We keep getting asked for a self-propelled base by small firms that build drilling rigs, little excavators and farm machines. They have the machine but nothing to put under it. I want a rubber track undercarriage chassis in our catalogue for them: no engine, just the tracks, their drives and a frame. The buyer welds his machine to it, on a base up to 750 mm wide and 950 mm long, and feeds it oil at 27 MPa and 35 L/min a side. There is no electrical supply. Count on 200 a year. It's a middle-priced product.

It carries 3,500 kg at up to 2 km/h, climbs 30 degrees in either direction and turns on the spot. It will live outdoors in mud and stones, on rough ground, so one ridge shouldn't put half the machine on a single wheel, and a stone caught in a track mustn't break anything. It must hold still when the oil stops. Keep it within 2,400 mm long, 1,700 wide and 700 high, with 180 mm clear under the middle. The bare base should weigh 865 kg, because buyers plan their trailers on it. Mud off the tracks has to stay away from the buyer's machine, and people will step on whatever covers them. An owner should be able to tighten a track in the field with the tools he carries.

We're a steel fabrication and machining shop. There's no money for press dies or permanent moulds at this volume, and our hardening line takes steel only. Tracks and drives should be types that a dealer can replace.

## Design

**What the brief asks of the structure**

The machine and base together weigh about 4,480 kg, or 44 kN.
- Shared by ten bottom rollers, that is 4.4 kN each. With one track balanced on a ridge it is 22 kN at one place.
- On 30 degrees each track pulls 44 × sin 30° / 2 = 11 kN, about 12.5 kN with rolling resistance.
- I also take 10 kN sideways on a roller or idler, and 39.2 kN on the centre frame, which is the payload plus 14 %.

**1. Track and stance**

I choose a 300 × 55 × 84 rubber track. On a hard floor it bears over the 1,152 mm roller base: 44 kN / (2 × 0.3 × 1.152 m²) = 64 kPa. A 250 mm track would give 76 kPa. A 350 mm one would add about 45 kg of rubber a pair.

Idler and sprocket are raised, so that their lugs stand 108 and 90 mm off the floor. The ends climb, and the short base eases turning.

**2. A rocking pair in the middle**

Five fixed rollers a side are simpler, but a ridge under one would load it with 22 kN. I hang the third and fourth rollers on a bogie, which halves that for these two. It rocks 10 degrees each way, or 25 mm at each roller, and its cheeks then meet stop plates flat.

The pivot is a 25 mm pin through a hardened 40 mm sleeve. The pin's nut clamps both beam walls against the sleeve with 100 kN, so that they share side load. At the pin's thread relief, less its grease duct, that is 100,000 / 235 mm² = 425 MPa, which calls for 42CrMo4 at 32 HRC. The two bronze bushes carry 22,000 / (2 × 42 × 40) = 6.5 MPa.

**3. A hub drive in each sprocket**

Separate drives steer by speed difference. Turning on the spot at a friction of 0.7 needs 0.7 × 44 × 1.152 / (4 × 1.23) = 7.2 kN a track.

I buy a two-speed 44/22 ml motor with a 54.5:1 planetary reducer and a spring-closed brake.
- Speed: 35 L/min on 22 ml turns the 24-tooth sprocket fast enough for 2 km/h after leakage. A fixed 44 ml motor would stop near 1.1 km/h.
- Pull: 44 ml at 27 MPa gives 8 kN m, or 38 kN at the 210 mm pitch radius. A fixed 22 ml motor would give 19 kN, only 1.5 times the slope's demand.

The drive sits on a 15 mm plate at the beam's end. The track pulls 104 mm outboard of that plate, so two deep ribs tie it to the end plate.

**4. Recoil, and why astern is weaker**

Driving astern, the taut run passes round the idler and loads it with 1.92 times the pull. The recoil spring is 26 mm bar, 132 mm across, with six active coils: 651 N/mm. It is fitted at 260 mm from 312 free, so it holds 34 kN and stands still up to a 17.7 kN pull. The slope needs 12.5. After 25 mm of recoil it gives 50 kN at 770 MPa.

A stronger spring doesn't fit. A 28 mm bar at an index of 4 is 140 mm across, and the beam's top is 69 mm above the axis.

At 27 MPa astern the idler would see 73 kN and sit on its stop. The astern relief valve is therefore set to 16 MPa: 22.6 kN of pull, 43 kN on the idler, and about 10 mm of recoil left for a stone.

A grease cylinder inside the spring sets the tension, since owners carry a grease gun anyway. It moves 40 mm back and 25 mm out. Full recoil puts 50,000 / 1,257 mm² = 40 MPa on the grease.

**5. Side beams open below**

Each beam is a folded S355 shell and a flat inner plate, both 6 mm, 206 mm wide and 324 mm deep. A closed box would trap mud and bar the rollers, which go in from below. Cross plates keep the open section square at the bogie, at the crossbeams and beside the second roller. The nose, slotted for the idler, has 12 mm plates above and below its guides.

Roller collars bear up into welded seats, so the end screws carry no weight.

**6. A welded frame between the tracks**

Four 100 mm square tubes make the mounting face, 1,068 mm long. A 15 mm plate of that area would weigh about 109 kg; the tubes weigh about 44 kg. With half of the 39.2 kN at its middle, a lengthwise tube sees 19.6 × 0.868 / 4 = 4.3 kN m, and at 35,400 mm³ about 120 MPa.

The fenders are 4 mm sheet folded once. Their walls run down to the frame and shield the buyer's machine. They stand 870 mm apart, 852 between the weld beads. A strip across the inside of each fold closes it into a triangle for a person's weight.

**7. Wheels and seals for mud**

Idlers and sprockets are sand castings, since 400 of each a year don't pay for permanent moulds. Austempered iron would suit them, but our line hardens only steel, so they are 42CrMo4 at 370 HB. Rollers and idlers run in oil on bronze bushes behind metal face seals. The lightly loaded carrier roller has greased ball bearings and a cassette seal.

**Making**

- Plates: laser-cut. Beam shells, fenders and saddles are also folded.
- Roller shells: sand-cast like the idlers, turned and hardened.
- Recoil springs: coiled hot, quenched and tempered.
- Tubes and guide bars: sawn; closed tubes get a vent hole.
- Pivot bores and drive seats: machined after the beam is welded, because welding moves them.
- Shafts, pins, cylinders and bushes: turned; hard journals are ground.
- Bought: tracks, drives, seals, bearings, valves and screws.

**Assembly and service**

1. Fit guides, doublers, seats and cross plates to the open beam halves, close each beam, weld on its nose, end and motor plates, then machine it.
2. Weld the centre frame, beams and fenders together, and paint.
3. Test and fill rollers and idlers on the bench. Lift in the fixed rollers, shim and screw them, then pin the bogies.
4. Fit carrier rollers, drives and sprockets.
5. Preload each spring in a press, join it to its idler and slide the unit into the nose.
6. Lever the tracks on with the idlers back, then pump grease.

The grease valve lies behind a cover with two M8 screws. The buyer's hoses reach two G3/8 working ports, a G1/4 drain and a G1/4 speed pilot on each inward-facing valve block. No hoses or cables are supplied.

**Check against the brief**

- Payload 3,500 kg: of S355's 355 MPa the lengthwise tubes see 120 and the crossbeams, loaded alike, 19,600 × 1,008 / 4 / 54,200 = 91; the bushes see 6.5 of the 25 or so usual for slow bronze: met by calculation; the whole frame is to be tested.
- 2 km/h on the given oil: met by calculation as long as the motor leaks less than 13 %, since 35 L/min without leakage gives 2.3 km/h.
- 30 degrees both ways: met for pull; grip is to be tested with the buyer's machine. Tipping is missed for tall machines: nose downhill, one goes over the first roller if its common centre of gravity with the base is higher than 456 / tan 30° = 790 mm, or 617 mm if that lies 100 mm ahead. Before release the rollers must reach further forward, or the catalogue must limit that height.
- Turning on the spot: met for pull.
- Holding still without oil: the brakes close by spring; holding on the slope is to be tested.
- Rough ground: partly met. The bogie shares out a ridge up to 25 mm at each of its rollers; a fixed roller on a ridge can still take most of its track's 22 kN. With the load over the mounting face's middle that is 22 × 0.696 / 0.864 = 17.7 kN on the second roller, or 40 % of the machine. A ridge that puts the bogie on its stop loads the third roller alone, with 22 × 0.456 / 0.576 = 17.4 kN. A load further ahead or astern can bring either roller to 22 kN, so the catalogue keeps the common centre of gravity of machine and base within 100 mm of the mounting face's middle, lengthwise. Leaving out the machine's tilt, a single ridge on level ground then puts at most 22 × 0.556 / 0.576 = 21.2 kN on one roller, or 48 % of the machine. On a slope, or with an arm reaching out, the centre can leave that range, and one roller can still take 22 kN. A high ridge can do the same by tilting the machine: with the centre 0.8 m up, 5 degrees move it 70 mm. Before release the catalogue must therefore also say how high a ridge may be. Slopes and reaching arms stay open: the first two rollers must rock as a pair too, which isn't in the model yet and would lower the tipping heights above.
- Stones: 25 mm of recoil, but only about 10 under full pull astern; to be tested.
- Length about 2,170 mm with the idlers fully out, width 1,534, height 622: met.
- Clearance 210 mm under the tubes, 200 under the rear one's end flanges: met.
- Base up to 750 × 950 mm: partly met. The largest rests on 40 mm of each tube. One smaller than the 670 × 868 mm opening needs cross-members, which the model lacks.
- Mass 865 kg: missed. Tracks 270, drives 164, sprockets 25, idlers and tensioners 103, rollers 75, bogies 32, frames 232 and fenders 79 make about 980 kg. The 115 kg too many must go before release, or buyers could overload their trailers: 45 by 250 mm tracks, if dealers stock one that suits the sprocket and bears this load, the rest by lighter drives, sized for the 22.6 kN that serves astern, and thinner frame plates away from the nose, both to be worked out. The model doesn't have these changes yet: it still shows the 300 mm tracks and the heavier drives and frame plates.
- Mud shielding and stepping on the fenders: to be tested.
- Tightening in the field: met, with a hexagon key and a grease gun.
- 200 a year without dies or permanent moulds: met.
- Dealer-replaceable tracks and drives: met by standard sizes; the astern relief setting must be ordered.
- No electrical supply: met; oil works the brakes and the speed change.
- Outdoors in mud: the life of seals and paint is to be tested.
- Price: not costed.

The nose is the part to watch. I estimate 250 to 300 MPa round its slot ends with 10 kN sideways at the idler's rim, still to be tested. Turning reverses that load, so fatigue must be worked out first, and the 12 mm plates or the slot's corner radii enlarged if they fall short. To be tested too is the recoil spring, which may settle at 770 MPa; curvature makes that about 1,070 inside the coils, so its fatigue life also needs a sum.

design.py (build123d, millimetres) builds the pieces and their assembly, and ends with product, the parts list, where each made piece names the folder of its shop programs. Its other words: bodies: what moves as one, the first standing still; joins: how the copies of a body hold; joints: a tree, each at 0 in the pose drawn; flexible: thin and springy; stops: copies that meet at the end of a range; couples: gears, screws, belts and cables; followers: pushed along until they touch; rolls: how it runs on the floor; springs: their two ends; cables: drawn only; order: each copy with the way it comes from, and how far; show: about six seconds of the product at work; along: threaded on before the wire is fixed; carries: the load of its use; yearly: how many are made in a year; spec: the ratings, loads, sizes and flows of such a product; drives: what moves each axis; tools: tool points with their payload. Part 1 of 3:

FILE: design.py
"""Rubber track undercarriage, 3.5 t class, with centre bogies and fenders.

x runs from the idlers to the sprockets, zero at the bogie pivots; the left track is at -y.
u is measured outward from a track's middle plane. Round pieces have their axis along z.
"""
from math import acos, atan2, cos, degrees, dist, hypot, pi, radians, sin, sqrt, tan

from build123d import *


GAUGE = 1230
SIDES = (-1, 1)

# Axes
SPROCKET_X, SPROCKET_Z = 706, 332
IDLER_X, IDLER_Z = -940, 341
ROLLER_Z, ROLLER_PITCH = 112, 288
BOGIE_ARM = ROLLER_PITCH / 2
ROLLER_XS = [BOGIE_ARM + k * ROLLER_PITCH for k in range(-3, 2)]
FIXED_XS = [x for x in ROLLER_XS if abs(x) > BOGIE_ARM]
PIVOT_Z, BOGIE_ROCK = 200, 10
CARRIER_X = -150
ADJUST_BACK, ADJUST_OUT, RECOIL = 40, 25, 25

# Track 300 x 55 x 84; heights count inward from the lug tops
TRACK_W, TRACK_PITCH, LINKS = 300, 55, 84
LUG_H, CORD_H, CARCASS_H, HORN_H = 26, 32, 52, 74
EDGE_H, EDGE_T, CROWN_W, PATH_W = 37, 8, 220, 190
CORE_H, CORE_D = 45, 24
WINDOW_L, WINDOW_W = 27, 36
LUG_PLAN = [(-26, 31), (22, 31), (26, 54), (12, 145), (-18, 145), (-15, 74), (-26, 62)]
LUG_LEAN, LUG_SHOULDER, SIPES, SIPE_PITCH = 20, 112, 9, 8
END_SIPES, END_SIPE_PITCH = 3, 8
HORN_SECTION = [(19, CARCASS_H - 6), (60, CARCASS_H - 6), (52, HORN_H), (25, HORN_H)]
HORN_BASE, HORN_TOP = 32, 22

# Side beam
BEAM_IN = 97
SHELL_T, SHELL_BEND, INNER_T = 6, 14, 6
BEAM_OUT, BEAM_BACK = BEAM_IN + SHELL_T, BEAM_IN + INNER_T
BEAM_TOP, BEAM_BOTTOM, TOP_LAP = 416, 92, 4
CEILING = BEAM_TOP - SHELL_T
NOSE_X, NOSE_Z, CHIN_X = -1007, 243, -773
BEAM_END, HEEL_X = 433, 490
SLOT_END, SLOT_W, NOTCH_END, NOTCH_W = -750, 120, -734, 48
LOBE_R, LOBE_Z = 62, 196
ARCH = [(76, 213), (125, 251), (190, 270), (229, 232), (247, 175)]
LOW_ARCH = [(100, 226), (198, 240), (216, 150), (247, 125)]  # in the inner wall, where the rear crossbeam ends
COVER_X, COVER_Z, COVER_D, COVER_T, COVER_SCREWS = -347, 331, 136, 3, 110
VALVE_X, ACCESS_H, ACCESS_W = COVER_X + 20, 80, 36  # room for a socket on the grease valve
WELD_NUT_HOLE = 10.5  # for a DIN 929 M8 nut
NOSE_PLATE_X, NOSE_PLATE_L, NOSE_PLATE_W, NOSE_PLATE_T = -992, 280, 184, 12
HEAVY_T, GUSSET_T, LIGHT_T = 15, 10, 8
END_W, END_BOTTOM, END_TOP = 240, 178, 426
CLEANOUT_W, CLEANOUT_H, CLEANOUT_R, CLEANOUT_Z = 150, 160, 50, 312
MUD_HOLES = [(-572, 336, 96, 90), (-395, 336, 190, 100), (0, 350, 220, 70)]  # x, z, length, height: beside the spring and over the bogie
MOTOR_PLATE_R = 165
MOUNT_U = HEAVY_T - END_W / 2
FACING, FACING_D = 1, 292  # the drive's seat, faced after welding
PLATE_U = MOUNT_U + FACING
MOTOR_HOLDS, MOTOR_HOLD_R = 4, 156  # for hold-down screws on the mill
RIB_PLAN = [(0, 12), (12, 0), (250, 0), (250, 22), (150, 58), (72, 78), (10, 150), (0, 150)]
RIB_INSET = 10
GUARD_T, GUARD_W, GUARD_ARC = 6, 40, 180
BAR_W, BAR_H = 20, 10
GUIDE_X, GUIDE_L, GUIDE_GAP = -995, 360, 57.5
DOUBLER_TOP, PLUG_SLOT_Z, PLUG_SLOT_L, PLUG_SLOT_H = 302, 266, 110, 36
DOUBLER_PLAN = [(43, 145), (66, 216), (122, 258), (195, 279), (238, 234), (255, 234), (255, 275), (225, DOUBLER_TOP)]
BULKHEAD_HOLE_W, BULKHEAD_HOLE_H, CORNER_CLIP = 115, 80, SHELL_BEND + 2
PAD_W, PAD_H, PAD_Z, PAD_WINDOW = 140, 170, 250, 80
FRONT_BULKHEAD_BOTTOM, PASSAGE_D = 180, 144  # over the first roller; round the tensioner
TIE_X, TIE_WAIST_Z, TIE_WAIST, TIE_FOOT, TIE_GAP = -508, 148, 76, 25, 96
FORK_END, FORK_Z, FORK_T, FORK_TIP, FORK_TAPER = -670, 260, 12, 34, 170  # the plate under the idler's guides
FORK_SLOT_W, FORK_SLOT_END = 104, -727  # round the idler when it is run back
GUIDE_WEB_L, GUIDE_WEB_H, GUIDE_WEB_T, GUIDE_WEB_U, GUIDE_WEB_LEAN = 320, 31, 4, 74, 22
GUIDE_WEB_Z = (GUIDE_GAP / 2 + BAR_H + CEILING - IDLER_Z) / 2
TAB_W, TAB_L, TAB_PLAY = 30, INNER_T + 6, 0.4  # tabs through the inner wall, welded from outside
M8_CLEAR, M12_CLEAR, M14_CLEAR = 9, 13.5, 15.5
SMALL_LOCK_T, LARGE_LOCK_T = 2.5, 3.4  # wedge-lock washer pairs: M8 and M12, M14 and M24
CENTRE_DEPTH, RAMP_ANGLE = 4.5, 30  # lathe centres; the slope at each end of a turned waist

# Centre frame and fenders
TUBE, TUBE_Z = 100, 260
CROSS_WALL, RAIL_WALL = 5, 3
CROSS_XS = (-748, 220)
CROSS_FLANGE = 120
FRONT_CROSS_L = GAUGE - 2 * (BEAM_BACK + LIGHT_T)
CROSS_L = FRONT_CROSS_L - 2 * GUSSET_T
FRONT_BULKHEAD_X = CROSS_XS[0] + TUBE / 2 - CROSS_WALL / 2
RAIL_L = CROSS_XS[1] - CROSS_XS[0] - TUBE
VENT_D = 6
FENDER_T, FENDER_BEND, FENDER_W, FENDER_TOP = 4, 6, 270, 622
TRACK_ROOM = 26  # between the track's edge and the fender's wall
WALL_Y, WALL_BOTTOM = (GAUGE - TRACK_W) / 2 - TRACK_ROOM - FENDER_T, 285
WEB_PLAY, WEB_CLIP = 1, 8  # the webs stand on the tube's floor
WEB_W = TUBE - 2 * CROSS_WALL - WEB_PLAY
WEB_Y = WALL_Y - RAIL_WALL / 2
FENDER_FRONT, FENDER_REAR = -1157, 971
WALL_NOSE_Z, WALL_CHIN_X, WALL_TAIL_Z = 463, -868, 525
WALL_BAY_X, WALL_BAY_Z, WALL_BAY_R = 500, 429, 75
BRACE_FROM, BRACE_TO, BRACE_W, BRACE_T = -1000, 950, 66, 3  # under the fender's fold
STITCHES, STITCH_L, STITCH_W, STITCH_H = 4, 160, 9, 5
NOSE_SEAM_H = 8
BEAM_LEG, FRAME_LEG, SADDLE_LEG, SADDLE_SEAM_L = 6, 4, 7, 90  # fillet welds

# Bushes, seals and collars of rollers and idlers
JOURNAL_D, SEAT_D = 35, 30
RUN, PRESS = 0.05, 0.05
BUSH_PLAY = RUN + PRESS  # a bush's bore closes by its interference as it is pressed in
BUSH_D, BUSH_L, BUSH_HEAD_D = 42, 30, 48
SEAL_BORE, SEAL_D, SEAL_L, SEAL_GAP = 50, 66, 10, 0.5
END_PLAY = 0.2
COLLAR_D, COLLAR_SEAT = 76, 15
DUCT_D, OIL_HOLE_D, PLUG_D, PLUG_L, PLUG_BORE = 9, 5, 10, 8, 12
OIL_GROOVE_W, OIL_GROOVE = 4, 1
IDLER_GROW = 10  # the idler's axle, bushes, seals and collars are so much larger across than a roller's

# Bottom roller
ROLLER_R, ROLLER_HALF = ROLLER_Z - CARCASS_H, 87
WAIST_R, WAIST_HALF, WAIST_FILLET, TREAD_FROM = 28, 54, 6, 62
SHIM_T, SHIM_W = 1, 36  # picked from 0.5 to 2 to fill the gap at each end of the shaft
SHAFT_HALF = BEAM_IN - SHIM_T
ROLLER_SEAL_U, RECESS_D = SHAFT_HALF - COLLAR_SEAT - SEAL_L, 102
ROLLER_SEAT_W, ROLLER_SEAT_FROM, ROLLER_SEAT_TO = 88, 14, 58  # above the roller's axis
SHAFT_TAP, SHAFT_DRILL = 27, 36
SHAFT_PLUG_AT, SHAFT_PLUG_TAP, SHAFT_DUCT, SHAFT_OIL_U = 38, 49, 78, 25

# Idler
TREAD_R, TREAD_HALF = 159, 45
FLANGE_R = TREAD_R + HORN_H - CORE_H - CORE_D / 2
FLANGE_HALF, RIM_IN_R, WEB_HALF = 19, 149, 5
IDLER_HUB_R, IDLER_BOSS_R, IDLER_BOSS_HALF = 47, 60, 18
IDLER_HOLES, IDLER_HOLE_D, IDLER_HOLE_R = 6, 44, 98
IDLER_SEAL_U = 46
OIL_ROOM_D, OIL_ROOM_HALF = 92, IDLER_SEAL_U - SEAL_L - BUSH_L  # cored between the bushes
HOLD_D, HOLD_PCD = 6.6, 2 * IDLER_HOLE_R  # for hold-down screws on the mill
FEED_PADS, FEED_PAD_D, FEED_PAD_PCD, FEED_PAD_TOP = 3, 34, 276, TREAD_HALF + 0.5  # under the risers
CAST_DRAFT = 2
YOKE_T, YOKE_H, YOKE_NOSE, YOKE_TAIL = 25, 56, 40, 247
YOKE_U = IDLER_SEAL_U + SEAL_L + COLLAR_SEAT + YOKE_T / 2
YOKE_SCREWS, YOKE_TAP, YOKE_DRILL = 28, 24, 32
YOKE_WINDOW_X, YOKE_WINDOW_L, YOKE_WINDOW_H = 122, 164, 20
AXLE_HALF = YOKE_U + YOKE_T / 2
AXLE_D, AXLE_SEAT_D = JOURNAL_D + IDLER_GROW, SEAT_D + IDLER_GROW
AXLE_PLUG_AT, AXLE_PLUG_TAP, AXLE_DUCT = 20, 31, 100
RING_U, RING_D, RING_CORD, RING_GROOVE_D, RING_GROOVE_W = 66, 36, 2, 36.9, 2.7  # 22 % squeeze
SPRING_PIN_D, SPRING_PIN_L = 8, 55

# Tensioner
YOKE_PLATE_X, YOKE_PLATE_T = IDLER_X + YOKE_TAIL, 25
RELIEF_AHEAD, RELIEF_ASTERN = 27, 16  # MPa
SPRING_WIRE, SPRING_D, SPRING_L, SPRING_FREE, SPRING_COILS = 26, 132, 260, 312, 6
SPRING_X = YOKE_PLATE_X + YOKE_PLATE_T
BARREL_D, BARREL_L, BARREL_COLLAR_D, BARREL_COLLAR_L = 76, 165, 86, 10
BARREL_WAIST_D, BARREL_WAIST = 60, (-148, -36)
CYLINDER_X = SPRING_X + SPRING_L + HEAVY_T + BARREL_COLLAR_L
NECK_D, NECK_END = 44, CYLINDER_X - SPRING_X - RECOIL
STUD_D, STUD_L, STUD_RELIEF_D, STUD_RELIEF_W = 24, 48, 19.5, 6
TAIL_D, TAIL_END = 30, CYLINDER_X - YOKE_PLATE_X - STUD_RELIEF_W
RAM_D, RAM_L, BORE_L, CHROME = 40, 140, 150, 0.025
RAM_LEAD, RAM_LEAD_L = 2, 5
PISTON_X = CYLINDER_X + ADJUST_BACK
PISTON_HEAD_D, PISTON_HEAD_L, PISTON_FLAT = 56, 70, 23
SPIGOT_D, SPIGOT_FLAT, SPIGOT_L, SPIGOT_TIP_D, SPIGOT_TAPER = 36, 14, 28, 20, 14
SEAT_X, SEAT_BOTTOM, SEAT_T = PISTON_X + PISTON_HEAD_L, 295, 10
SEAT_RIB_W, SEAT_RIB_END, SEAT_RIB_PITCH = 56, 42, 58
SEAT_WINDOW_U, SEAT_WINDOW_L, SEAT_WINDOW_H = 60, 48, 32  # they let mud out from between the ribs
GREASE_DUCT_D, VALVE_AT, VALVE_D, VALVE_L, VALVE_TAP, VALVE_SEAL_T = 18, VALVE_X - PISTON_X, 16, 16, 22, 1.5
GLAND_D, WIPER_L, GLAND_AT, GLAND_W, ROD_SEAL_L, BACKUP_T = 50, 8, 14, 10, 7, 2  # ISO 5597 housing 40 x 50
LIP = 0.6  # a seal's free lip stands so far into what it wipes
LOOSE = 0.5

# Bogie
SADDLE_W, SADDLE_BEND, SADDLE_TOP = 100, 20, 204  # S355 wants a bend of twice its thickness
CHEEK_U, CHEEK_TIP, CHEEK_RISE, CHEEK_CROWN, CHEEK_BELLY = 61, 192, 72, 56, 52
JAW_L, JAW_TIP = 30, 12  # the cheek's reach under a saddle's top
STOP_X = CROSS_XS[1] - TUBE / 2 + CROSS_WALL / 2
BULKHEAD_X = CROSS_XS[1] + TUBE / 2 - CROSS_WALL / 2
PIN_HEAD_D, PIN_HEAD_L = 60, 12
PIN_D, PIN_PLAY, PIN_SHOULDER, PIN_TAIL = 25, 0.1, 100, 134  # its tail is threaded M24
PIN_WAIST_D, PIN_WAIST_HALF, PIN_DUCT, PIN_OIL_U = 23.5, 66, 84, -55  # the grease's way
THRUST_T, THRUST_BORE = 3, 25.4  # picked from 2 to 4 thick to fill the gap at each end of the sleeve
SLEEVE_D, SLEEVE_HALF = 40, BEAM_IN - LIGHT_T - THRUST_T
PIVOT_PLAY = 0.5  # at each side
BOSS_D, BOSS_BORE = 66, 48
BOGIE_BUSH_L, BOGIE_HEAD_D, BOGIE_HEAD_L = 35, BOSS_D, 12
PIN_SEAL_D, PIN_SEAL_W, PIN_SEAL_SEAT = 48, 4, 5
BOSS_HALF = SLEEVE_HALF - PIVOT_PLAY - BOGIE_HEAD_L

# Carrier roller
CARRIER_D, CARRIER_FROM, CARRIER_TO = 80, -64, 72
CARRIER_Z = IDLER_Z + TREAD_R - CARRIER_D / 2
CARRIER_RING_D, CARRIER_RING = 64, 2
STUB_SHOULDER, BRACKET_T, BRACKET_R = -68, 25, 26
BRACKET_U = STUB_SHOULDER - BRACKET_T / 2
BEARING_BORE, BEARING_D, BEARING_W, BEARING_US = 25, 52, 15, (-47, 31)  # 6205
BEARING_SEAT, BEARING_JOURNAL = BEARING_D - 0.02, BEARING_BORE - 0.015  # N7 for the rings that turn, g6 for those that stand
CARRIER_BORE, STUB_WAIST_D, STUB_COLLAR_D = 46, 24, 31  # between the bearings; behind the first
MUD_SEAL_BORE, MUD_SEAL_D, MUD_SEAL_W, MUD_SLEEVE_W, MUD_SEAL_U = 35, 60, 13, 14.5, BEARING_US[0] - 2
MUD_TRACK_D, MUD_GRIP = 40, 0.8  # where its lips run; the sleeve's rubber bore is so much under the shaft
STUB_D, STUB_END, STUB_FLAT, STUB_FLAT_W, SET_SCREW_D, SET_SCREW_L = 25, 50, 10, 11, 10, 30
CLIP_D, CLIP_T = 23.9, 1.2  # DIN 471 groove
CAP_D, CAP_U, CAP_L = 55, BEARING_US[1] + BEARING_W + 1, 17
CAP_RECESS_D, CAP_RECESS, PULLER_D, PULLER_PILOT, PULLER_TAP, PULLER_DRILL = 36, 4, 6, 5, 8, 10
CAP_RING_AT, CAP_RING_D, CAP_CORD, CAP_GROOVE_D, CAP_GROOVE_W = 8, 50, 2.5, 51, 3.3  # 20 % squeeze
CAP_CLIP_D, CAP_CLIP_T, CAP_CLIP_GROOVE, CAP_CLIP_BORE = 58, 2, 2.15, 48  # DIN 472
CAP_LEAD_L, CAP_LEAD_ANGLE = 2, 20  # the O-ring's lead-ins, ISO 3601-2
CAP_LEAD_D = CAP_D + 2 * CAP_LEAD_L * tan(radians(CAP_LEAD_ANGLE))

# Sprocket and the faces of a 44/22 ml travel drive: spigots 210 and 265, twelve M14 on 250 and on 300
TEETH, SPROCKET_HALF, SPROCKET_WEB, SPROCKET_WEB_R, WEB_STOCK = 24, 15, 10, 167, 2.5
PITCH_R = TEETH * TRACK_PITCH / (2 * pi)
CORE_R, TIP_R = PITCH_R + CORD_H - CORE_H, 212
GAP_R, FLANK = 15, 22
DRIVE_SCREWS, FRAME_SPIGOT, FRAME_PCD, HUB_D, HUB_PCD = 12, 210, 250, 265, 300
HUB_FLANGE_R, HUB_FLANGE_T, HUB_END = 162, 24, 134  # the flange stays 6 inside the guide horns
LID_R, LID_T, LID_PCD = 130, 18, 244
OIL_PLUG_R, OIL_PLUG_ANGLES = 80, (30, 120, 210)
SPINDLE_R, SPINDLE_FLANGE_T, SPINDLE_BACK = 143, 30, -125
BLOCK_W, BLOCK_H, BLOCK_STEP, BLOCK_END, BLOCK_PCD = 146, 92, -186, -246, 176

# Inside the drive
MODULE, SHIFT, BACKLASH = 2.5, 0.4, 0.3
RING, SUN_1, SUN_2 = 86, 10, 18
PLANET_1, PLANET_2 = (RING - SUN_1) // 2, (RING - SUN_2) // 2
ORBIT_1, ORBIT_2 = MODULE * (SUN_1 + PLANET_1) / 2, MODULE * (SUN_2 + PLANET_2) / 2
ANGLES_1, ANGLES_2 = range(0, 360, 120), range(0, 360, 90)
STAGE_1_U, STAGE_1_W, STAGE_2_U, STAGE_2_W = 107, 22, 36, 46
POST_D, NEEDLE_D = 30, 38
MAIN_BORE, MAIN_D, MAIN_W, MAIN_US = 160, 200, 20, (-42, -6)
HUB_SEAL_U, HUB_SEAL_BORE, HUB_SEAL_D, SKIRT_R = -55, 184, 216, 118
MOTOR_BEARING_US, SHAFT_SEAL_U = (-141, -14), 4
LIP_SEAL_D, LIP_SEAL_W = 40, 7
ROTOR_R, ROTOR_FROM, ROTOR_TO, MOTOR_ROOM_R = 48, -120, -70, 53
PLUNGER_ANGLES, PLUNGER_D, PLUNGER_L, PLUNGER_R = range(10, 360, 40), 17, 52, 36
SWASH_U, SWASH_ANGLE = -38, 16.7
BRAKE_R, BRAKE_U, DISC_T, BRAKE_PISTON_L = 64, -94, 2, 18
SPOOL_D, SPOOL_U, PORT_D, PILOT_D, PILOT_X, PILOT_U, RELIEF_Y = 18, -218, 16.7, 13.2, 30, -168, -22


# ---------------------------------------------------------------- sketches

def outline(points, radii=None, plane=Plane.XY):
    """A closed outline; radii: {index of a corner: its radius}."""
    with BuildSketch(plane) as sketch:
        with BuildLine():
            Polyline(*points, close=True)
        make_face()
        for index, radius in (radii or {}).items():
            fillet(vertices().sort_by_distance(points[index])[0], radius)
    return sketch.sketch


def half_section(points, radii=None):
    """An (r, z) outline, to be revolved about z."""
    return outline(points, radii, Plane.XZ)


def both_ends(points, radii=None):
    """An (r, z) outline that is the same above and below z = 0, from its upper half."""
    whole = points + [(r, -z) for r, z in reversed(points) if z]
    radii = radii or {}
    return half_section(whole, radii | {whole.index((points[k][0], -points[k][1])): r for k, r in radii.items()})


def drilled(diameter, mouth, depth, way=1):
    """The half section of a blind hole along z, with a 140 degree point; it runs against way."""
    floor, r = mouth - way * depth, diameter / 2
    return half_section([(0, mouth), (r, mouth), (r, floor), (0, floor - way * r * tan(radians(20)))])


def centre_hole(mouth, way=1):
    """The half section of a 60 degree lathe centre."""
    return half_section([(0, mouth), (CENTRE_DEPTH * tan(radians(30)), mouth), (0, mouth - way * CENTRE_DEPTH)])


def ring_section(bore, diameter, z0, z1):
    return half_section([(bore / 2, z0), (diameter / 2, z0), (diameter / 2, z1), (bore / 2, z1)])


def waist_section(diameter, outer, z0, z1):
    """What is turned off between two lands, with a slope at each end."""
    ramp = (outer - diameter) / 2 / tan(radians(RAMP_ANGLE))
    return half_section([(outer / 2, z0), (diameter / 2, z0 + ramp), (diameter / 2, z1 - ramp), (outer / 2, z1)])


def rims(part, diameter, *levels):
    """The circular edges of that diameter about z, at these heights."""
    return [e for e in part.edges().filter_by(GeomType.CIRCLE)
            if abs(2 * e.radius - diameter) < 0.01 and any((e.arc_center - Vector(0, 0, z)).length < 0.01 for z in levels)]


def polar(radius, angle):
    return radius * cos(radians(angle)), radius * sin(radians(angle))


def circle_of(diameter, count=DRIVE_SCREWS):
    return [polar(diameter / 2, 360 * k / count) for k in range(count)]


def bogie_arch(low=False):
    """The arch that clears the rear saddle, with half of the pivot's lobe; a low one follows the saddle's swing closely."""
    heel, rise, crown, shoulder, side = ARCH
    lean = degrees(atan2(heel[1] - LOBE_Z, heel[0]) - acos(LOBE_R / hypot(heel[0], heel[1] - LOBE_Z)))
    touch = Vector(0, LOBE_Z) + polar(LOBE_R, lean)
    corners = {heel: 20, **dict(zip(LOW_ARCH, (40, 12, 30, 20)))} if low else {crown: 16, heel: 40}
    with BuildSketch() as sketch:
        with BuildLine():
            RadiusArc((0, LOBE_Z - LOBE_R), touch, -LOBE_R)
            Line(touch, heel)
            if low:
                Polyline(heel, *LOW_ARCH)
            else:
                ThreePointArc(heel, rise, crown)
                ThreePointArc(crown, shoulder, side)
            Polyline(LOW_ARCH[-1] if low else side, (side[0], 0), (0, 0), (0, LOBE_Z - LOBE_R))
        make_face()
        for corner, radius in corners.items():
            fillet(vertices().sort_by_distance(corner)[0], radius)
    return sketch.sketch


def beam_side(top, low=False, pivot=PIN_D):
    """A side wall of the beam in (x, z), with its roller holes and the pivot's bore, which is cut in line after welding."""
    arches = [mirror(bogie_arch(), Plane.YZ, mode=Mode.PRIVATE), bogie_arch(low)]
    with BuildSketch() as sketch:
        add(outline([(NOSE_X, top), (NOSE_X, NOSE_Z), (CHIN_X, BEAM_BOTTOM), (HEEL_X, BEAM_BOTTOM),
                     (HEEL_X, END_BOTTOM), (BEAM_END, END_BOTTOM), (BEAM_END, top)], {1: 5, 3: 8}))
        add(arches, mode=Mode.SUBTRACT)
        fillet([v for v in vertices() if dist((abs(v.X), v.Y), (ARCH[-1][0], BEAM_BOTTOM)) < 0.01], 18)
        with Locations([(x, ROLLER_Z) for x in FIXED_XS]):
            Circle(M14_CLEAR / 2, mode=Mode.SUBTRACT)
        with Locations((0, PIVOT_Z)):
            Circle(pivot / 2, mode=Mode.SUBTRACT)
    return sketch.sketch


def idler_slot():
    """The opening for the idler in the beam's top, in (x, u)."""
    half = [(NOSE_X - 1, SLOT_W / 2), (SLOT_END, SLOT_W / 2), (SLOT_END, NOTCH_W / 2), (NOTCH_END, NOTCH_W / 2)]
    return outline(half + [(x, -u) for x, u in reversed(half)], {1: 18, 3: 10, 4: 10, 6: 18})


def fender_wall():
    """The fender's inner wall in (x, z), notched for the crossbeams."""
    with BuildSketch() as sketch:
        add(outline([(FENDER_FRONT, FENDER_TOP), (FENDER_FRONT, WALL_NOSE_Z), (WALL_CHIN_X, WALL_BOTTOM),
                     (WALL_BAY_X, WALL_BOTTOM), (WALL_BAY_X, WALL_BAY_Z), (FENDER_REAR, WALL_TAIL_Z),
                     (FENDER_REAR, FENDER_TOP)], {1: 5, 3: 10, 4: WALL_BAY_R, 5: 20}))
        with Locations([(x, TUBE_Z) for x in CROSS_XS]):
            RectangleRounded(TUBE + 2, TUBE, 2 * CROSS_WALL - 2, mode=Mode.SUBTRACT)
    return sketch.sketch


def angle_section(corner, across, down, thickness, radius):
    """A plate bent once, in (y, z): corner is its outside corner; the top runs across, the wall down."""
    (y, z), inward = corner, thickness if across > 0 else -thickness
    return outline([(y, z), (y + across, z), (y + across, z - thickness), (y + inward, z - thickness),
                    (y + inward, z - down), (y, z - down)], {0: radius + thickness, 3: radius}, Plane.YZ)


def gear_outline(teeth, shift, addendum=1.0, dedendum=1.25, backlash=BACKLASH):
    """Involute teeth of 20 degrees, each flank as one arc; a tooth points along +x."""
    pitch = MODULE * teeth / 2
    base = pitch * cos(radians(20))
    tip, root = pitch + MODULE * (addendum + shift), pitch - MODULE * (dedendum - shift)
    foot = max(root, base)

    def half_width(r):
        rolled = acos(base / r)
        thickness = MODULE * (pi / 2 + 2 * shift * tan(radians(20))) - backlash
        return degrees(thickness / (2 * pitch) + tan(radians(20)) - radians(20) - tan(rolled) + rolled)

    rim = []
    for middle in [360 * k / teeth for k in range(teeth)]:
        rim += [Edge.make_three_point_arc(*[polar(r, middle + way * half_width(r)) for r in (foot, (foot + tip) / 2, tip)]) for way in (-1, 1)]
        rim.append(Edge.make_line(polar(tip, middle - half_width(tip)), polar(tip, middle + half_width(tip))))
        start, end = middle + half_width(foot), middle + 360 / teeth - half_width(foot)
        floor = [polar(foot, start), *([polar(root, start), polar(root, end)] if root < foot else []), polar(foot, end)]
        rim += [Edge.make_line(p, q) for p, q in zip(floor, floor[1:])]
    with BuildSketch() as sketch:
        add(Face(Wire.combine(rim)[0]))
    return sketch.sketch


# ---------------------------------------------------------------- welded frame

COVER_HOLES = [(COVER_X + way * COVER_SCREWS / 2, COVER_Z) for way in (-1, 1)]
SHELL_TOP_W = BEAM_OUT + BEAM_IN + TOP_LAP
FOLD_R = SHELL_BEND + SHELL_T


def access_holes():
    with BuildSketch() as sketch:
        with Locations((VALVE_X, COVER_Z)):
            SlotOverall(ACCESS_H, ACCESS_W, 90)
        with Locations(COVER_HOLES):
            Circle(WELD_NUT_HOLE / 2)
    return sketch.sketch


def make_right_beam_shell():
    with BuildPart() as part:
        extrude(angle_section((BEAM_OUT, BEAM_TOP), -SHELL_TOP_W, BEAM_TOP - BEAM_BOTTOM, SHELL_T, SHELL_BEND), -NOSE_X + 1, both=True)
        extrude(Plane.XZ * beam_side(BEAM_TOP + 1), SHELL_TOP_W, both=True, mode=Mode.INTERSECT)
        extrude(Plane.XY.offset(BEAM_TOP) * idler_slot(), 2 * SHELL_T, both=True, mode=Mode.SUBTRACT)
        extrude(Plane.XZ * access_holes(), SHELL_TOP_W, both=True, mode=Mode.SUBTRACT)
    return part.part


def make_left_beam_shell():
    with BuildPart() as part:
        add(mirror(make_right_beam_shell(), Plane.XZ, mode=Mode.PRIVATE))
    return part.part


def inner_outline(pivot=PIN_D):
    with BuildSketch() as sketch:
        add(beam_side(CEILING, True, pivot))
        with Locations((SEAT_X + SEAT_T + SEAT_RIB_END / 2, IDLER_Z)), GridLocations(0, SEAT_RIB_PITCH, 1, 2):
            Rectangle(TAB_W + TAB_PLAY, GUSSET_T + TAB_PLAY, mode=Mode.SUBTRACT)
        for x, z, length, height in MUD_HOLES:
            with Locations((x, z)):
                SlotOverall(length, height, mode=Mode.SUBTRACT)
    return sketch.sketch


def make_inner_plate():
    with BuildPart() as part:
        extrude(inner_outline(), INNER_T / 2, both=True)
    return part.part


def make_nose_plate():
    with BuildPart() as part:
        with BuildSketch():
            with Locations((NOSE_PLATE_X + NOSE_PLATE_L / 2, 0)):
                RectangleRounded(NOSE_PLATE_L, NOSE_PLATE_W, 6)
            add(idler_slot(), mode=Mode.SUBTRACT)
        extrude(amount=NOSE_PLATE_T)
    return part.part


def make_end_plate():
    with BuildPart() as part:
        with BuildSketch():
            Rectangle(END_W, END_TOP - END_BOTTOM)
            fillet(vertices().group_by(Axis.X)[-1], 14)
            with Locations((0, CLEANOUT_Z - (END_TOP + END_BOTTOM) / 2)):
                RectangleRounded(CLEANOUT_W, CLEANOUT_H, CLEANOUT_R, mode=Mode.SUBTRACT)
        extrude(amount=HEAVY_T / 2, both=True)
    return part.part


# The motor plate's upper and lower edge, about the sprocket's axis: from the end plate to a half round.
MOTOR_CORNERS = [(BEAM_END + HEAVY_T - SPROCKET_X, z - SPROCKET_Z) for z in (END_TOP, END_BOTTOM)]
MOTOR_TOUCHES = [polar(MOTOR_PLATE_R, degrees(atan2(z, x) + way * acos(MOTOR_PLATE_R / hypot(x, z))))
                 for (x, z), way in zip(MOTOR_CORNERS, (-1, 1))]
MOTOR_HOLD_PLACES = [polar(MOTOR_HOLD_R, 360 * (k + 0.5) / MOTOR_HOLDS) for k in range(MOTOR_HOLDS)]


def motor_plate_outline():
    with BuildSketch() as sketch:
        with BuildLine():
            Polyline(MOTOR_TOUCHES[0], *MOTOR_CORNERS, MOTOR_TOUCHES[1])
            ThreePointArc(MOTOR_TOUCHES[1], (MOTOR_PLATE_R, 0), MOTOR_TOUCHES[0])
        make_face()
    return sketch.sketch


def make_motor_plate():
    """Seat, bore and screw holes are machined in one setting after welding."""
    with BuildPart() as part:
        extrude(motor_plate_outline(), HEAVY_T / 2, both=True)
        with Locations((0, 0, HEAVY_T / 2)):
            CounterBoreHole(FRAME_SPIGOT / 2, FACING_D / 2, FACING)
        chamfer(rims(part.part, FRAME_SPIGOT, HEAVY_T / 2 - FACING), 1)
        with Locations(circle_of(FRAME_PCD)):
            Hole(M14_CLEAR / 2)
        with Locations(MOTOR_HOLD_PLACES):
            Hole(HOLD_D / 2)
    return part.part


def make_motor_rib():
    with BuildPart() as part:
        extrude(outline(RIB_PLAN, {4: 40, 5: 40}), GUSSET_T / 2, both=True)
    return part.part


def make_motor_guard():
    with BuildPart() as part:
        section = ring_section(2 * MOTOR_PLATE_R, 2 * (MOTOR_PLATE_R + GUARD_T), -GUARD_W / 2, GUARD_W / 2)
        revolve(Rot(0, 0, -GUARD_ARC / 2) * section, Axis.Z, GUARD_ARC)
    return part.part


def make_guide_bar():
    with BuildPart() as part:
        Box(GUIDE_L, BAR_W, BAR_H)
    return part.part


def make_guide_web():
    """It closes a box between a guide bar and the beam's top, or the fork plate, and leans toward the idler."""
    with BuildPart() as part:
        Box(GUIDE_WEB_L, GUIDE_WEB_H, GUIDE_WEB_T)
    return part.part


def cross_section(bottom, foot):
    """The inside of the beam in (u, z) down to bottom, with clipped upper corners; foot: the lower right corner's points."""
    half = [*[(BEAM_IN - du, bottom + dz) for du, dz in foot], (BEAM_IN, CEILING - CORNER_CLIP), (BEAM_IN - CORNER_CLIP, CEILING)]
    return outline(half + [(-u, z) for u, z in reversed(half)])


def bulkhead(bottom, foot):
    with BuildPart() as part:
        with BuildSketch():
            add(cross_section(bottom, foot))
            with Locations((0, (bottom + CEILING) / 2)):
                SlotOverall(BULKHEAD_HOLE_W, BULKHEAD_HOLE_H, mode=Mode.SUBTRACT)
        extrude(amount=LIGHT_T / 2, both=True)
    return part.part


def make_bogie_stop():
    """A bulkhead over each arch, notched for the doublers; the bogie's cheeks meet its lower edge."""
    bottom = PIVOT_Z + CHEEK_RISE
    return bulkhead(bottom, [(LIGHT_T, 0), (LIGHT_T, DOUBLER_TOP + 4 - bottom), (0, DOUBLER_TOP + 4 - bottom)])


def make_bulkhead():
    """In line with the rear wall of the rear crossbeam."""
    return bulkhead(TUBE_Z - TUBE / 2, [(0, 0)])


def make_front_bulkhead():
    """In line with the rear wall of the front crossbeam, whose moment it carries across to the outer wall; the fork plate lies on it."""
    with BuildPart() as part:
        with BuildSketch():
            with Locations((0, (FRONT_BULKHEAD_BOTTOM + FORK_Z) / 2)):
                Rectangle(2 * BEAM_IN, FORK_Z - FRONT_BULKHEAD_BOTTOM)
        extrude(amount=LIGHT_T / 2, both=True)
    return part.part


def make_wall_tie():
    """It takes the second roller's side load, and runs up both walls, past the spring, to the beam's top."""
    rise = TIE_WAIST_Z - ROLLER_Z
    low = TIE_WAIST_Z + TIE_WAIST
    with BuildPart() as part:
        with BuildSketch():
            add(cross_section(ROLLER_Z, [(TIE_FOOT + rise, rise), (TIE_FOOT, 0), (0, 0)]))
            fillet([v for v in vertices() if abs(v.Y - TIE_WAIST_Z) < 0.01], 30)
            with Locations((0, (low + IDLER_Z + PASSAGE_D / 2) / 2)):
                SlotOverall(IDLER_Z + PASSAGE_D / 2 - low, PASSAGE_D, 90, mode=Mode.SUBTRACT)
            with Locations((0, IDLER_Z)):
                Rectangle(TIE_GAP, PASSAGE_D, align=(Align.CENTER, Align.MIN), mode=Mode.SUBTRACT)
        extrude(amount=INNER_T / 2, both=True)
    return part.part


def make_fork_plate():
    """It closes the nose below the guides, as the nose plate does above, and holds both walls against the idler's side load."""
    r = FORK_SLOT_W / 2
    half = [(FORK_END, BEAM_IN), (GUIDE_X, BEAM_IN), (GUIDE_X, BEAM_IN - FORK_TIP), (GUIDE_X + FORK_TAPER, r), (FORK_SLOT_END - r, r)]
    with BuildPart() as part:
        with BuildSketch():
            add(outline([(x, -u) for x, u in half] + half[::-1]))
            with Locations((FORK_SLOT_END - r, 0)):
                Circle(r, mode=Mode.SUBTRACT)
        extrude(amount=FORK_T, dir=(0, 0, 1))
    return part.part


def make_roller_seat():
    """Welded inside a wall or saddle; the roller's collar bears up into it, so that the screw carries no weight."""
    with BuildPart() as part:
        with BuildSketch():
            with Locations((0, (ROLLER_SEAT_FROM + ROLLER_SEAT_TO) / 2)):
                Rectangle(ROLLER_SEAT_W, ROLLER_SEAT_TO - ROLLER_SEAT_FROM)
            fillet(vertices().group_by(Axis.Y)[-1], 20)
            Circle(COLLAR_D / 2, mode=Mode.SUBTRACT)
        extrude(amount=LIGHT_T / 2, both=True)
    return part.part


def doubler_outline(pivot=PIN_D):
    """It backs the pivot's lobe and both arches, and stands back from their edge by a land for the weld; a slot weld holds its middle."""
    with BuildSketch() as sketch:
        corners = DOUBLER_PLAN + [(-x, z) for x, z in reversed(DOUBLER_PLAN)]
        add(outline(corners, {n: radius for k, radius in enumerate((45, 40, 80, 20)) for n in (k, len(corners) - 1 - k)}))
        with Locations((0, PIVOT_Z)):
            Circle(pivot / 2, mode=Mode.SUBTRACT)
        with Locations((0, PLUG_SLOT_Z)):
            SlotOverall(PLUG_SLOT_L, PLUG_SLOT_H, mode=Mode.SUBTRACT)
    return sketch.sketch


def make_pivot_doubler():
    with BuildPart() as part:
        extrude(doubler_outline(), LIGHT_T / 2, both=True)
    return part.part


def make_piston_seat():
    """Across the beam; its D-shaped pocket takes the piston only with the valve facing outward."""
    with BuildSketch() as pocket:
        Circle(SPIGOT_D / 2 + LOOSE)
        split(bisect_by=Plane.YZ.offset(SPIGOT_FLAT + LOOSE), keep=Keep.BOTTOM)
    with BuildPart() as part:
        with BuildSketch():
            add(cross_section(SEAT_BOTTOM, [(0, 0)]))
            with Locations((0, IDLER_Z)):
                add(pocket.sketch, mode=Mode.SUBTRACT)
                with GridLocations(2 * SEAT_WINDOW_U, 0, 2, 1):
                    SlotOverall(SEAT_WINDOW_L, SEAT_WINDOW_H, mode=Mode.SUBTRACT)
        extrude(amount=SEAT_T / 2, both=True)
    return part.part


def make_seat_rib():
    """Two stand behind the piston's seat, and lead the track's tension into the walls.
    They are welded to the seat on the bench and to the shell while the beam is open; the tab passes the inner wall, and is welded from outside."""
    half = [(0, BEAM_IN), (SEAT_RIB_END, BEAM_IN), (SEAT_RIB_W, PISTON_HEAD_D / 2)]
    with BuildPart() as part:
        with BuildSketch():
            add(outline(half + [(x, -u) for x, u in reversed(half)]))
            with Locations((SEAT_RIB_END / 2, -BEAM_IN)):
                Rectangle(TAB_W, TAB_L, align=(Align.CENTER, Align.MAX))
        extrude(amount=GUSSET_T / 2, both=True)
    return part.part


def make_front_pad():
    """Welded round its edge, and round its window, which the crossbeam then covers."""
    with BuildPart() as part:
        with BuildSketch():
            RectangleRounded(PAD_W, PAD_H, 15)
            with Locations((0, TUBE_Z - PAD_Z)):
                RectangleRounded(PAD_WINDOW, PAD_WINDOW, 15, mode=Mode.SUBTRACT)
        extrude(amount=LIGHT_T / 2, both=True)
    return part.part


def make_rear_pad():
    """It follows the low arch, so that the saddle swings up behind the crossbeam's flange."""
    with BuildPart() as part:
        with BuildSketch():
            RectangleRounded(PAD_W, PAD_H, 15)
            with Locations((-CROSS_XS[1], -PAD_Z)):
                add(bogie_arch(low=True), mode=Mode.SUBTRACT)
        extrude(amount=LIGHT_T / 2, both=True)
    return part.part


def make_crossbeam_flange():
    """It closes the rear tube, which is welded to it all round, and bridges the arch."""
    with BuildPart() as part:
        with BuildSketch():
            RectangleRounded(CROSS_FLANGE, CROSS_FLANGE, 15)
        extrude(amount=GUSSET_T / 2, both=True)
    return part.part


def bracket_outline():
    foot = BEAM_TOP - CARRIER_Z
    return outline([(-BRACKET_R, foot), (BRACKET_R, foot), (BRACKET_R, BRACKET_R), (-BRACKET_R, BRACKET_R)], {2: 14, 3: 14})


def make_carrier_bracket():
    """Its set screw is driven along the beam, from the front."""
    with BuildPart() as part:
        extrude(bracket_outline(), BRACKET_T / 2, both=True)
        Hole(STUB_D / 2)
        with Locations(Plane.YZ.offset(-BRACKET_R)):
            Hole(SET_SCREW_D / 2, BRACKET_R)
    return part.part


def tube_section(plane, wall):
    with BuildSketch(plane) as sketch:
        RectangleRounded(TUBE, TUBE, 2 * wall)
        RectangleRounded(TUBE - 2 * wall, TUBE - 2 * wall, wall, mode=Mode.SUBTRACT)
    return sketch.sketch


def vented_tube(length, wall):
    with BuildPart() as part:
        extrude(tube_section(Plane.YZ, wall), length / 2, both=True)
        with Locations((0, 0, -TUBE / 2)):
            Hole(VENT_D / 2, 2 * wall)
    return part.part


def make_crossbeam():
    return vented_tube(CROSS_L, CROSS_WALL)


def make_front_crossbeam():
    return vented_tube(FRONT_CROSS_L, CROSS_WALL)


def make_crossbeam_web():
    """It keeps the rear crossbeam square where a rail meets it."""
    with BuildPart() as part:
        with BuildSketch():
            Rectangle(WEB_W, WEB_W)
            chamfer(vertices(), WEB_CLIP)
        extrude(amount=INNER_T / 2, both=True)
    return part.part


def make_rail():
    return vented_tube(RAIL_L, RAIL_WALL)


def make_right_fender():
    with BuildPart() as part:
        extrude(angle_section((0, FENDER_TOP), FENDER_W, FENDER_TOP - WALL_BOTTOM, FENDER_T, FENDER_BEND), -FENDER_FRONT + 1, both=True)
        extrude(Plane.XZ * fender_wall(), FENDER_W + 1, both=True, mode=Mode.INTERSECT)
    return part.part


def make_left_fender():
    with BuildPart() as part:
        add(mirror(make_right_fender(), Plane.XZ, mode=Mode.PRIVATE))
    return part.part


def make_fender_brace():
    """Welded across the inside of the fold; the closed corner spreads a man's weight along the wall."""
    with BuildPart() as part:
        Box(BRACE_TO - BRACE_FROM, BRACE_W, BRACE_T, align=(Align.CENTER, Align.CENTER, Align.MAX))
    return part.part


def make_stitch_weld():
    """A fillet between the fender's wall, at y = 0, and the top of the centre frame."""
    with BuildPart() as part:
        extrude(outline([(0, 0), (-STITCH_W, 0), (-STITCH_W / 2, STITCH_H - 1), (0, STITCH_H)], {2: STITCH_H}, Plane.YZ), STITCH_L / 2, both=True)
    return part.part


def make_nose_weld():
    """It fills the groove between the nose plate's outer edge and the beam's fold, whose axis is x."""
    radius = SHELL_BEND + SHELL_T
    edge = NOSE_PLATE_W / 2 - BEAM_OUT + radius
    root, toe = (edge, sqrt(radius ** 2 - edge ** 2)), polar(radius, 30)
    with BuildPart() as part:
        with BuildSketch(Plane.YZ):
            with BuildLine():
                Line(root, (edge, radius + NOSE_SEAM_H))
                RadiusArc((edge, radius + NOSE_SEAM_H), toe, radius)
                RadiusArc(toe, root, -radius)
            make_face()
        extrude(amount=NOSE_PLATE_L / 2, both=True)
    return part.part


def fillet_section(leg, plane=Plane.XY):
    return outline([(0, 0), (leg, 0), (0, leg)], plane=plane)


def make_right_end_weld():
    """A fillet against the end plate, at x = 0: up the beam's outer wall, round the fold and across the top."""
    with BuildPart() as part:
        with BuildLine(Plane.YZ) as seam:
            FilletPolyline((BEAM_OUT, END_BOTTOM), (BEAM_OUT, BEAM_TOP), (-BEAM_IN, BEAM_TOP), radius=FOLD_R)
        sweep(Pos(0, BEAM_OUT, END_BOTTOM) * Rot(0, 0, 90) * fillet_section(BEAM_LEG), seam.wire())
    return part.part


def make_left_end_weld():
    with BuildPart() as part:
        add(mirror(make_right_end_weld(), Plane.XZ, mode=Mode.PRIVATE))
    return part.part


def make_rail_weld():
    """A fillet up the rail's inner side, at y = 0, and the grooves between its end and the crossbeam's corners, filled and ground flush."""
    radius, top = 2 * CROSS_WALL, TUBE / 2
    with BuildPart() as part:
        with BuildSketch(Plane.XZ.offset(FRAME_LEG)):
            with BuildLine():
                Polyline((0, top - radius), (0, top), (-radius, top))
                RadiusArc((-radius, top), (0, top - radius), radius)
            make_face()
        extrude(amount=-TUBE + STITCH_W - FRAME_LEG)
        mirror(about=Plane.XY)
        extrude(Rot(0, 0, -90) * fillet_section(FRAME_LEG), top - RAIL_WALL, both=True)
    return part.part


def make_wall_weld():
    """A fillet between the fender's wall and the side of a crossbeam."""
    with BuildPart() as part:
        extrude(fillet_section(FRAME_LEG + 1), (TUBE_Z + TUBE / 2 - WALL_BOTTOM) / 2, both=True)
    return part.part


def make_saddle_weld():
    """A fillet between a cheek, at y = 0, and the top of a saddle."""
    with BuildPart() as part:
        extrude(fillet_section(SADDLE_LEG, Plane.YZ), SADDLE_SEAM_L / 2, both=True)
    return part.part


def make_access_cover():
    with BuildPart() as part:
        with BuildSketch():
            Circle(COVER_D / 2)
            with GridLocations(COVER_SCREWS, 0, 2, 1):
                Circle(M8_CLEAR / 2, mode=Mode.SUBTRACT)
        extrude(amount=COVER_T)
    return part.part


# ---------------------------------------------------------------- rollers and idlers

def bush_seats(seal_u, grow=0):
    """The bore of a wheel, with a pocket for a face seal at each end."""
    floor, face, pocket, seat = seal_u - SEAL_L, seal_u - SEAL_GAP, (SEAL_D + grow) / 2, (BUSH_D + grow) / 2
    return both_ends([(0, face), (pocket + 0.5, face), (pocket, face - 0.5), (pocket, floor), (seat + 0.5, floor), (seat, floor - 0.5)])


def make_roller_shell():
    """A waist that clears the guide horns, and a tread each side of them."""
    face = ROLLER_SEAL_U - SEAL_GAP
    with BuildPart() as part:
        revolve(both_ends([(0, ROLLER_HALF), (ROLLER_R, ROLLER_HALF), (ROLLER_R, TREAD_FROM), (WAIST_R, WAIST_HALF)], {3: WAIST_FILLET}), Axis.Z)
        chamfer(rims(part.part, 2 * ROLLER_R, -ROLLER_HALF, ROLLER_HALF), 2)
        for way in (-1, 1):
            revolve(ring_section(0, RECESS_D, way * face, way * BEAM_IN), Axis.Z, mode=Mode.SUBTRACT)
        revolve(bush_seats(ROLLER_SEAL_U), Axis.Z, mode=Mode.SUBTRACT)
    return part.part

def make_roller_shaft():
    shoulder, seat, journal = ROLLER_SEAL_U + SEAL_L, SEAT_D + PRESS, JOURNAL_D - BUSH_PLAY
    with BuildPart() as part:
        revolve(both_ends([(0, SHAFT_HALF), (seat / 2, SHAFT_HALF), (seat / 2, shoulder), (journal / 2, shoulder)]), Axis.Z)
        chamfer(rims(part.part, seat, -SHAFT_HALF, SHAFT_HALF), 1)
        chamfer(rims(part.part, journal, -shoulder, shoulder), 0.5)
        for way in (-1, 1):
            revolve(drilled(PLUG_BORE, way * SHAFT_HALF, SHAFT_DRILL, way), Axis.Z, mode=Mode.SUBTRACT)
            revolve(ring_section(0, 14, way * SHAFT_HALF, way * (SHAFT_HALF - SHAFT_TAP)), Axis.Z, mode=Mode.SUBTRACT)
        # The outer screw hole runs on as the oil duct, shut by a taper plug M10 x 1.
        revolve(drilled(DUCT_D, SHAFT_HALF, SHAFT_DUCT), Axis.Z, mode=Mode.SUBTRACT)
        revolve(ring_section(0, PLUG_D, SHAFT_HALF, SHAFT_HALF - SHAFT_PLUG_TAP), Axis.Z, mode=Mode.SUBTRACT)
        with Locations(Plane.YZ.offset(JOURNAL_D / 2)), Locations((0, SHAFT_OIL_U)):
            Hole(OIL_HOLE_D / 2, JOURNAL_D / 2)
    return part.part


def make_roller_shim():
    """Its round top stops in the roller's seat, in line with the screw."""
    with BuildPart() as part:
        with BuildSketch():
            with Locations((0, BEAM_BOTTOM - ROLLER_Z)):
                Rectangle(SHIM_W, COLLAR_D, align=(Align.CENTER, Align.MIN))
            Circle(COLLAR_D / 2, mode=Mode.INTERSECT)
            Circle(M14_CLEAR / 2, mode=Mode.SUBTRACT)
        extrude(amount=SHIM_T)
    return part.part


def oil_groove(bore):
    """The section of a groove along a bush's bore."""
    with BuildSketch() as sketch:
        Rectangle(bore / 2 + OIL_GROOVE, OIL_GROOVE_W, align=(Align.MIN, Align.CENTER))
    return sketch.sketch


def wheel_bush(grow):
    """Its long head reaches through the face seal and takes the end thrust on the collar.
    Grooves along the bore and across the thrust face lead the oil to the seal."""
    bore, body, head_d, head = JOURNAL_D + grow, BUSH_D + grow + PRESS, BUSH_HEAD_D + grow, 2 * SEAL_L - END_PLAY
    with BuildPart() as part:
        revolve(ring_section(bore, body, -BUSH_L, 0), Axis.Z)
        revolve(ring_section(bore, head_d, 0, head), Axis.Z)
        chamfer(rims(part.part, body, -BUSH_L) + rims(part.part, head_d, head) + rims(part.part, bore, -BUSH_L, head), 0.5)
        extrude(oil_groove(bore), BUSH_L, both=True, mode=Mode.SUBTRACT)
        with Locations((0, 0, head)):
            Box(2 * head_d, OIL_GROOVE_W + 2, 2 * OIL_GROOVE, mode=Mode.SUBTRACT)
    return part.part


def make_wheel_bush():
    return wheel_bush(0)


def make_idler_bush():
    return wheel_bush(IDLER_GROW)


def seal_collar(grow):
    end, seat, pocket, outer = SEAL_L + COLLAR_SEAT - END_PLAY, SEAT_D + grow, SEAL_D + grow, COLLAR_D + grow
    with BuildPart() as part:
        revolve(ring_section(seat, outer, SEAL_GAP, end), Axis.Z)
        Cylinder(pocket / 2, 2 * SEAL_L, mode=Mode.SUBTRACT)
        chamfer(rims(part.part, outer, SEAL_GAP, end), 1)
        chamfer(rims(part.part, pocket, SEAL_GAP) + rims(part.part, seat, SEAL_L), 0.5)
    return part.part


def make_seal_collar():
    return seal_collar(0)


def make_idler_collar():
    return seal_collar(IDLER_GROW)


def seal_ring(bore, diameter):
    """Half of a square-bore face seal: the lapped ring at z = 0 and the rubber washer that loads it, as one, and as squeezed."""
    r, outer = bore / 2, diameter / 2
    with BuildPart() as part:
        revolve(half_section([(r, 1), (outer - 4, 0), (outer - 1.5, 0), (outer - 1.5, 2), (outer, 3), (outer, SEAL_L),
                              (outer - 3, SEAL_L), (r, SEAL_L - 2)]), Axis.Z)
    return part.part


def make_face_seal():
    return seal_ring(SEAL_BORE, SEAL_D)


def make_idler_seal():
    return seal_ring(SEAL_BORE + IDLER_GROW, SEAL_D + IDLER_GROW)


def idler_section(hub_face):
    """The wheel as cast, parted through its flange."""
    slope = tan(radians(CAST_DRAFT))
    return both_ends([(0, hub_face), (IDLER_HUB_R, hub_face), (IDLER_HUB_R + 2, IDLER_BOSS_HALF + 1), (IDLER_BOSS_R, IDLER_BOSS_HALF),
                      (IDLER_BOSS_R + 4, WEB_HALF), (RIM_IN_R - 3, WEB_HALF), (RIM_IN_R + 2, TREAD_HALF),
                      (TREAD_R - (TREAD_HALF - FLANGE_HALF) * slope, TREAD_HALF), (TREAD_R, FLANGE_HALF + 1),
                      (FLANGE_R - FLANGE_HALF * slope, FLANGE_HALF - 2), (FLANGE_R, 0)],
                     {2: 5, 3: 6, 4: 5, 5: 8, 6: 3, 7: 3, 8: 3, 9: 3})


def idler_casting(hub_face):
    r, pad_r, flare = IDLER_HOLE_D / 2, FEED_PAD_D / 2, 2 * WEB_HALF * tan(radians(2 * CAST_DRAFT))
    with BuildPart() as part:
        revolve(idler_section(hub_face), Axis.Z)
        hole = revolve(both_ends([(0, 2 * WEB_HALF), (r + flare, 2 * WEB_HALF), (r, 0)]), Axis.Z, mode=Mode.PRIVATE)
        with PolarLocations(IDLER_HOLE_R, IDLER_HOLES, start_angle=30):
            add(hole, mode=Mode.SUBTRACT)
        pad = revolve(half_section([(0, 0), (pad_r + 5, 0), (pad_r + 5, WEB_HALF - 0.5), (pad_r, WEB_HALF + 1), (pad_r - 1.5, FEED_PAD_TOP),
                                    (0, FEED_PAD_TOP)], {3: 3}), Axis.Z, mode=Mode.PRIVATE)
        with PolarLocations(FEED_PAD_PCD / 2, FEED_PADS):
            add(pad)
    return part.part


def oil_room():
    r = OIL_ROOM_D / 2
    return both_ends([(0, OIL_ROOM_HALF), (r, OIL_ROOM_HALF)], {1: OIL_ROOM_HALF - 1})


def make_idler_wheel():
    with BuildPart() as part:
        add(idler_casting(IDLER_SEAL_U - SEAL_GAP))
        revolve(oil_room(), Axis.Z, mode=Mode.SUBTRACT)
        revolve(bush_seats(IDLER_SEAL_U, IDLER_GROW), Axis.Z, mode=Mode.SUBTRACT)
        with Locations(circle_of(HOLD_PCD, IDLER_HOLES)):
            Hole(HOLD_D / 2)
    return part.part


def make_idler_axle():
    shoulder, step = IDLER_SEAL_U + SEAL_L, IDLER_SEAL_U + SEAL_L + COLLAR_SEAT - 1
    end, seat, journal = AXLE_SEAT_D - RUN, AXLE_SEAT_D + PRESS, AXLE_D - BUSH_PLAY
    with BuildPart() as part:
        revolve(both_ends([(0, AXLE_HALF), (end / 2, AXLE_HALF), (end / 2, step + 0.5), (seat / 2, step), (seat / 2, shoulder),
                           (journal / 2, shoulder)]), Axis.Z)
        chamfer(rims(part.part, end, -AXLE_HALF, AXLE_HALF), 1)
        chamfer(rims(part.part, journal, -shoulder, shoulder), 0.5)
        for u in (-RING_U, RING_U):
            revolve(ring_section(RING_GROOVE_D, AXLE_D, u - RING_GROOVE_W / 2, u + RING_GROOVE_W / 2), Axis.Z, mode=Mode.SUBTRACT)
        # The taper plug seats at the foot of a wider bore, on the oil's side of the spring pin.
        revolve(drilled(PLUG_BORE, AXLE_HALF, AXLE_PLUG_AT - 1), Axis.Z, mode=Mode.SUBTRACT)
        revolve(drilled(DUCT_D, AXLE_HALF, AXLE_DUCT), Axis.Z, mode=Mode.SUBTRACT)
        revolve(ring_section(0, PLUG_D, AXLE_HALF, AXLE_HALF - AXLE_PLUG_TAP), Axis.Z, mode=Mode.SUBTRACT)
        # The oil hole points up, on the neutral axis of the track's pull.
        with Locations(Plane.XZ.offset(-AXLE_D / 2)):
            Hole(OIL_HOLE_D / 2, AXLE_D / 2)
        with Locations(Plane.XZ), Locations((0, -YOKE_U), (0, YOKE_U)):
            Hole(SPRING_PIN_D / 2)
    return part.part


def yoke_outline():
    with BuildSketch() as sketch:
        add(outline([(-YOKE_NOSE, -YOKE_H / 2), (YOKE_TAIL, -YOKE_H / 2), (YOKE_TAIL, YOKE_H / 2), (-YOKE_NOSE, YOKE_H / 2)], {0: 10, 3: 10}))
        with Locations((YOKE_WINDOW_X, 0)):
            SlotOverall(YOKE_WINDOW_L, YOKE_WINDOW_H, mode=Mode.SUBTRACT)
    return sketch.sketch


def make_yoke_block():
    with BuildPart() as part:
        extrude(yoke_outline(), YOKE_T / 2, both=True)
        Hole(AXLE_SEAT_D / 2)
        with Locations(Plane.XZ):
            Hole(SPRING_PIN_D / 2)
        pilot = revolve(drilled(10.2, 0, YOKE_DRILL), Axis.Z, mode=Mode.PRIVATE)
        with Locations(Plane.YZ.offset(YOKE_TAIL)), GridLocations(YOKE_SCREWS, 0, 2, 1):
            add(pilot, mode=Mode.SUBTRACT)
            Hole(12 / 2, YOKE_TAP)
    return part.part


# ---------------------------------------------------------------- tensioner

YOKE_HOLES = [(u, z * YOKE_SCREWS / 2) for u in (-YOKE_U, YOKE_U) for z in (-1, 1)]


def yoke_plate_outline():
    with BuildSketch() as sketch:
        RectangleRounded(2 * AXLE_HALF, YOKE_H - 2, 4)
        Circle(SPRING_D / 2)
        fillet([v for v in vertices() if abs(hypot(v.X, v.Y) - SPRING_D / 2) < 0.01 and abs(v.Y) > 1], 10)
        Circle((TAIL_D + LOOSE) / 2, mode=Mode.SUBTRACT)
    return sketch.sketch


def make_yoke_plate():
    with BuildPart() as part:
        extrude(yoke_plate_outline(), YOKE_PLATE_T)
        with Locations(YOKE_HOLES):
            Hole(M12_CLEAR / 2)
    return part.part


def make_spring_plate():
    """Round like the spring, so that it clears the beam's top however it lies."""
    with BuildPart() as part:
        with BuildSketch():
            Circle(SPRING_D / 2)
            Circle((BARREL_D + LOOSE) / 2, mode=Mode.SUBTRACT)
        extrude(amount=HEAVY_T)
    return part.part


def make_recoil_spring():
    """The room that its coils take."""
    with BuildPart() as part:
        revolve(ring_section(SPRING_D - 2 * SPRING_WIRE, SPRING_D, 0, SPRING_L), Axis.Z)
    return part.part


def make_grease_cylinder():
    """The barrel's two lands guide the spring; its neck ends the recoil, and the nut on its tail holds the preload.
    Seal and wiper sit in its mouth and run on the chromed ram, so that the whole bore stands in grease."""
    tip = -TAIL_END - STUD_L
    with BuildPart() as part:
        for diameter, length in ((BARREL_COLLAR_D, BARREL_COLLAR_L), (BARREL_D, BARREL_L), (NECK_D, NECK_END), (TAIL_D, TAIL_END), (STUD_D, -tip)):
            revolve(ring_section(0, diameter, -length, 0), Axis.Z)
        revolve(ring_section(STUD_RELIEF_D, TAIL_D, -TAIL_END - STUD_RELIEF_W, -TAIL_END), Axis.Z, mode=Mode.SUBTRACT)
        revolve(waist_section(BARREL_WAIST_D, BARREL_D, *BARREL_WAIST), Axis.Z, mode=Mode.SUBTRACT)
        revolve(centre_hole(tip, -1), Axis.Z, mode=Mode.SUBTRACT)
        CounterBoreHole(RAM_D / 2, GLAND_D / 2, WIPER_L, BORE_L)
        revolve(ring_section(0, GLAND_D, -GLAND_AT - GLAND_W, -GLAND_AT), Axis.Z, mode=Mode.SUBTRACT)
        chamfer(rims(part.part, STUD_D, tip) + rims(part.part, BARREL_D, -BARREL_L), 2)
        chamfer(rims(part.part, RAM_D, -WIPER_L) + rims(part.part, BARREL_COLLAR_D, 0) + rims(part.part, NECK_D, -NECK_END), 1)
        chamfer(rims(part.part, TAIL_D, -TAIL_END) + rims(part.part, GLAND_D, 0), 0.5)
    return part.part
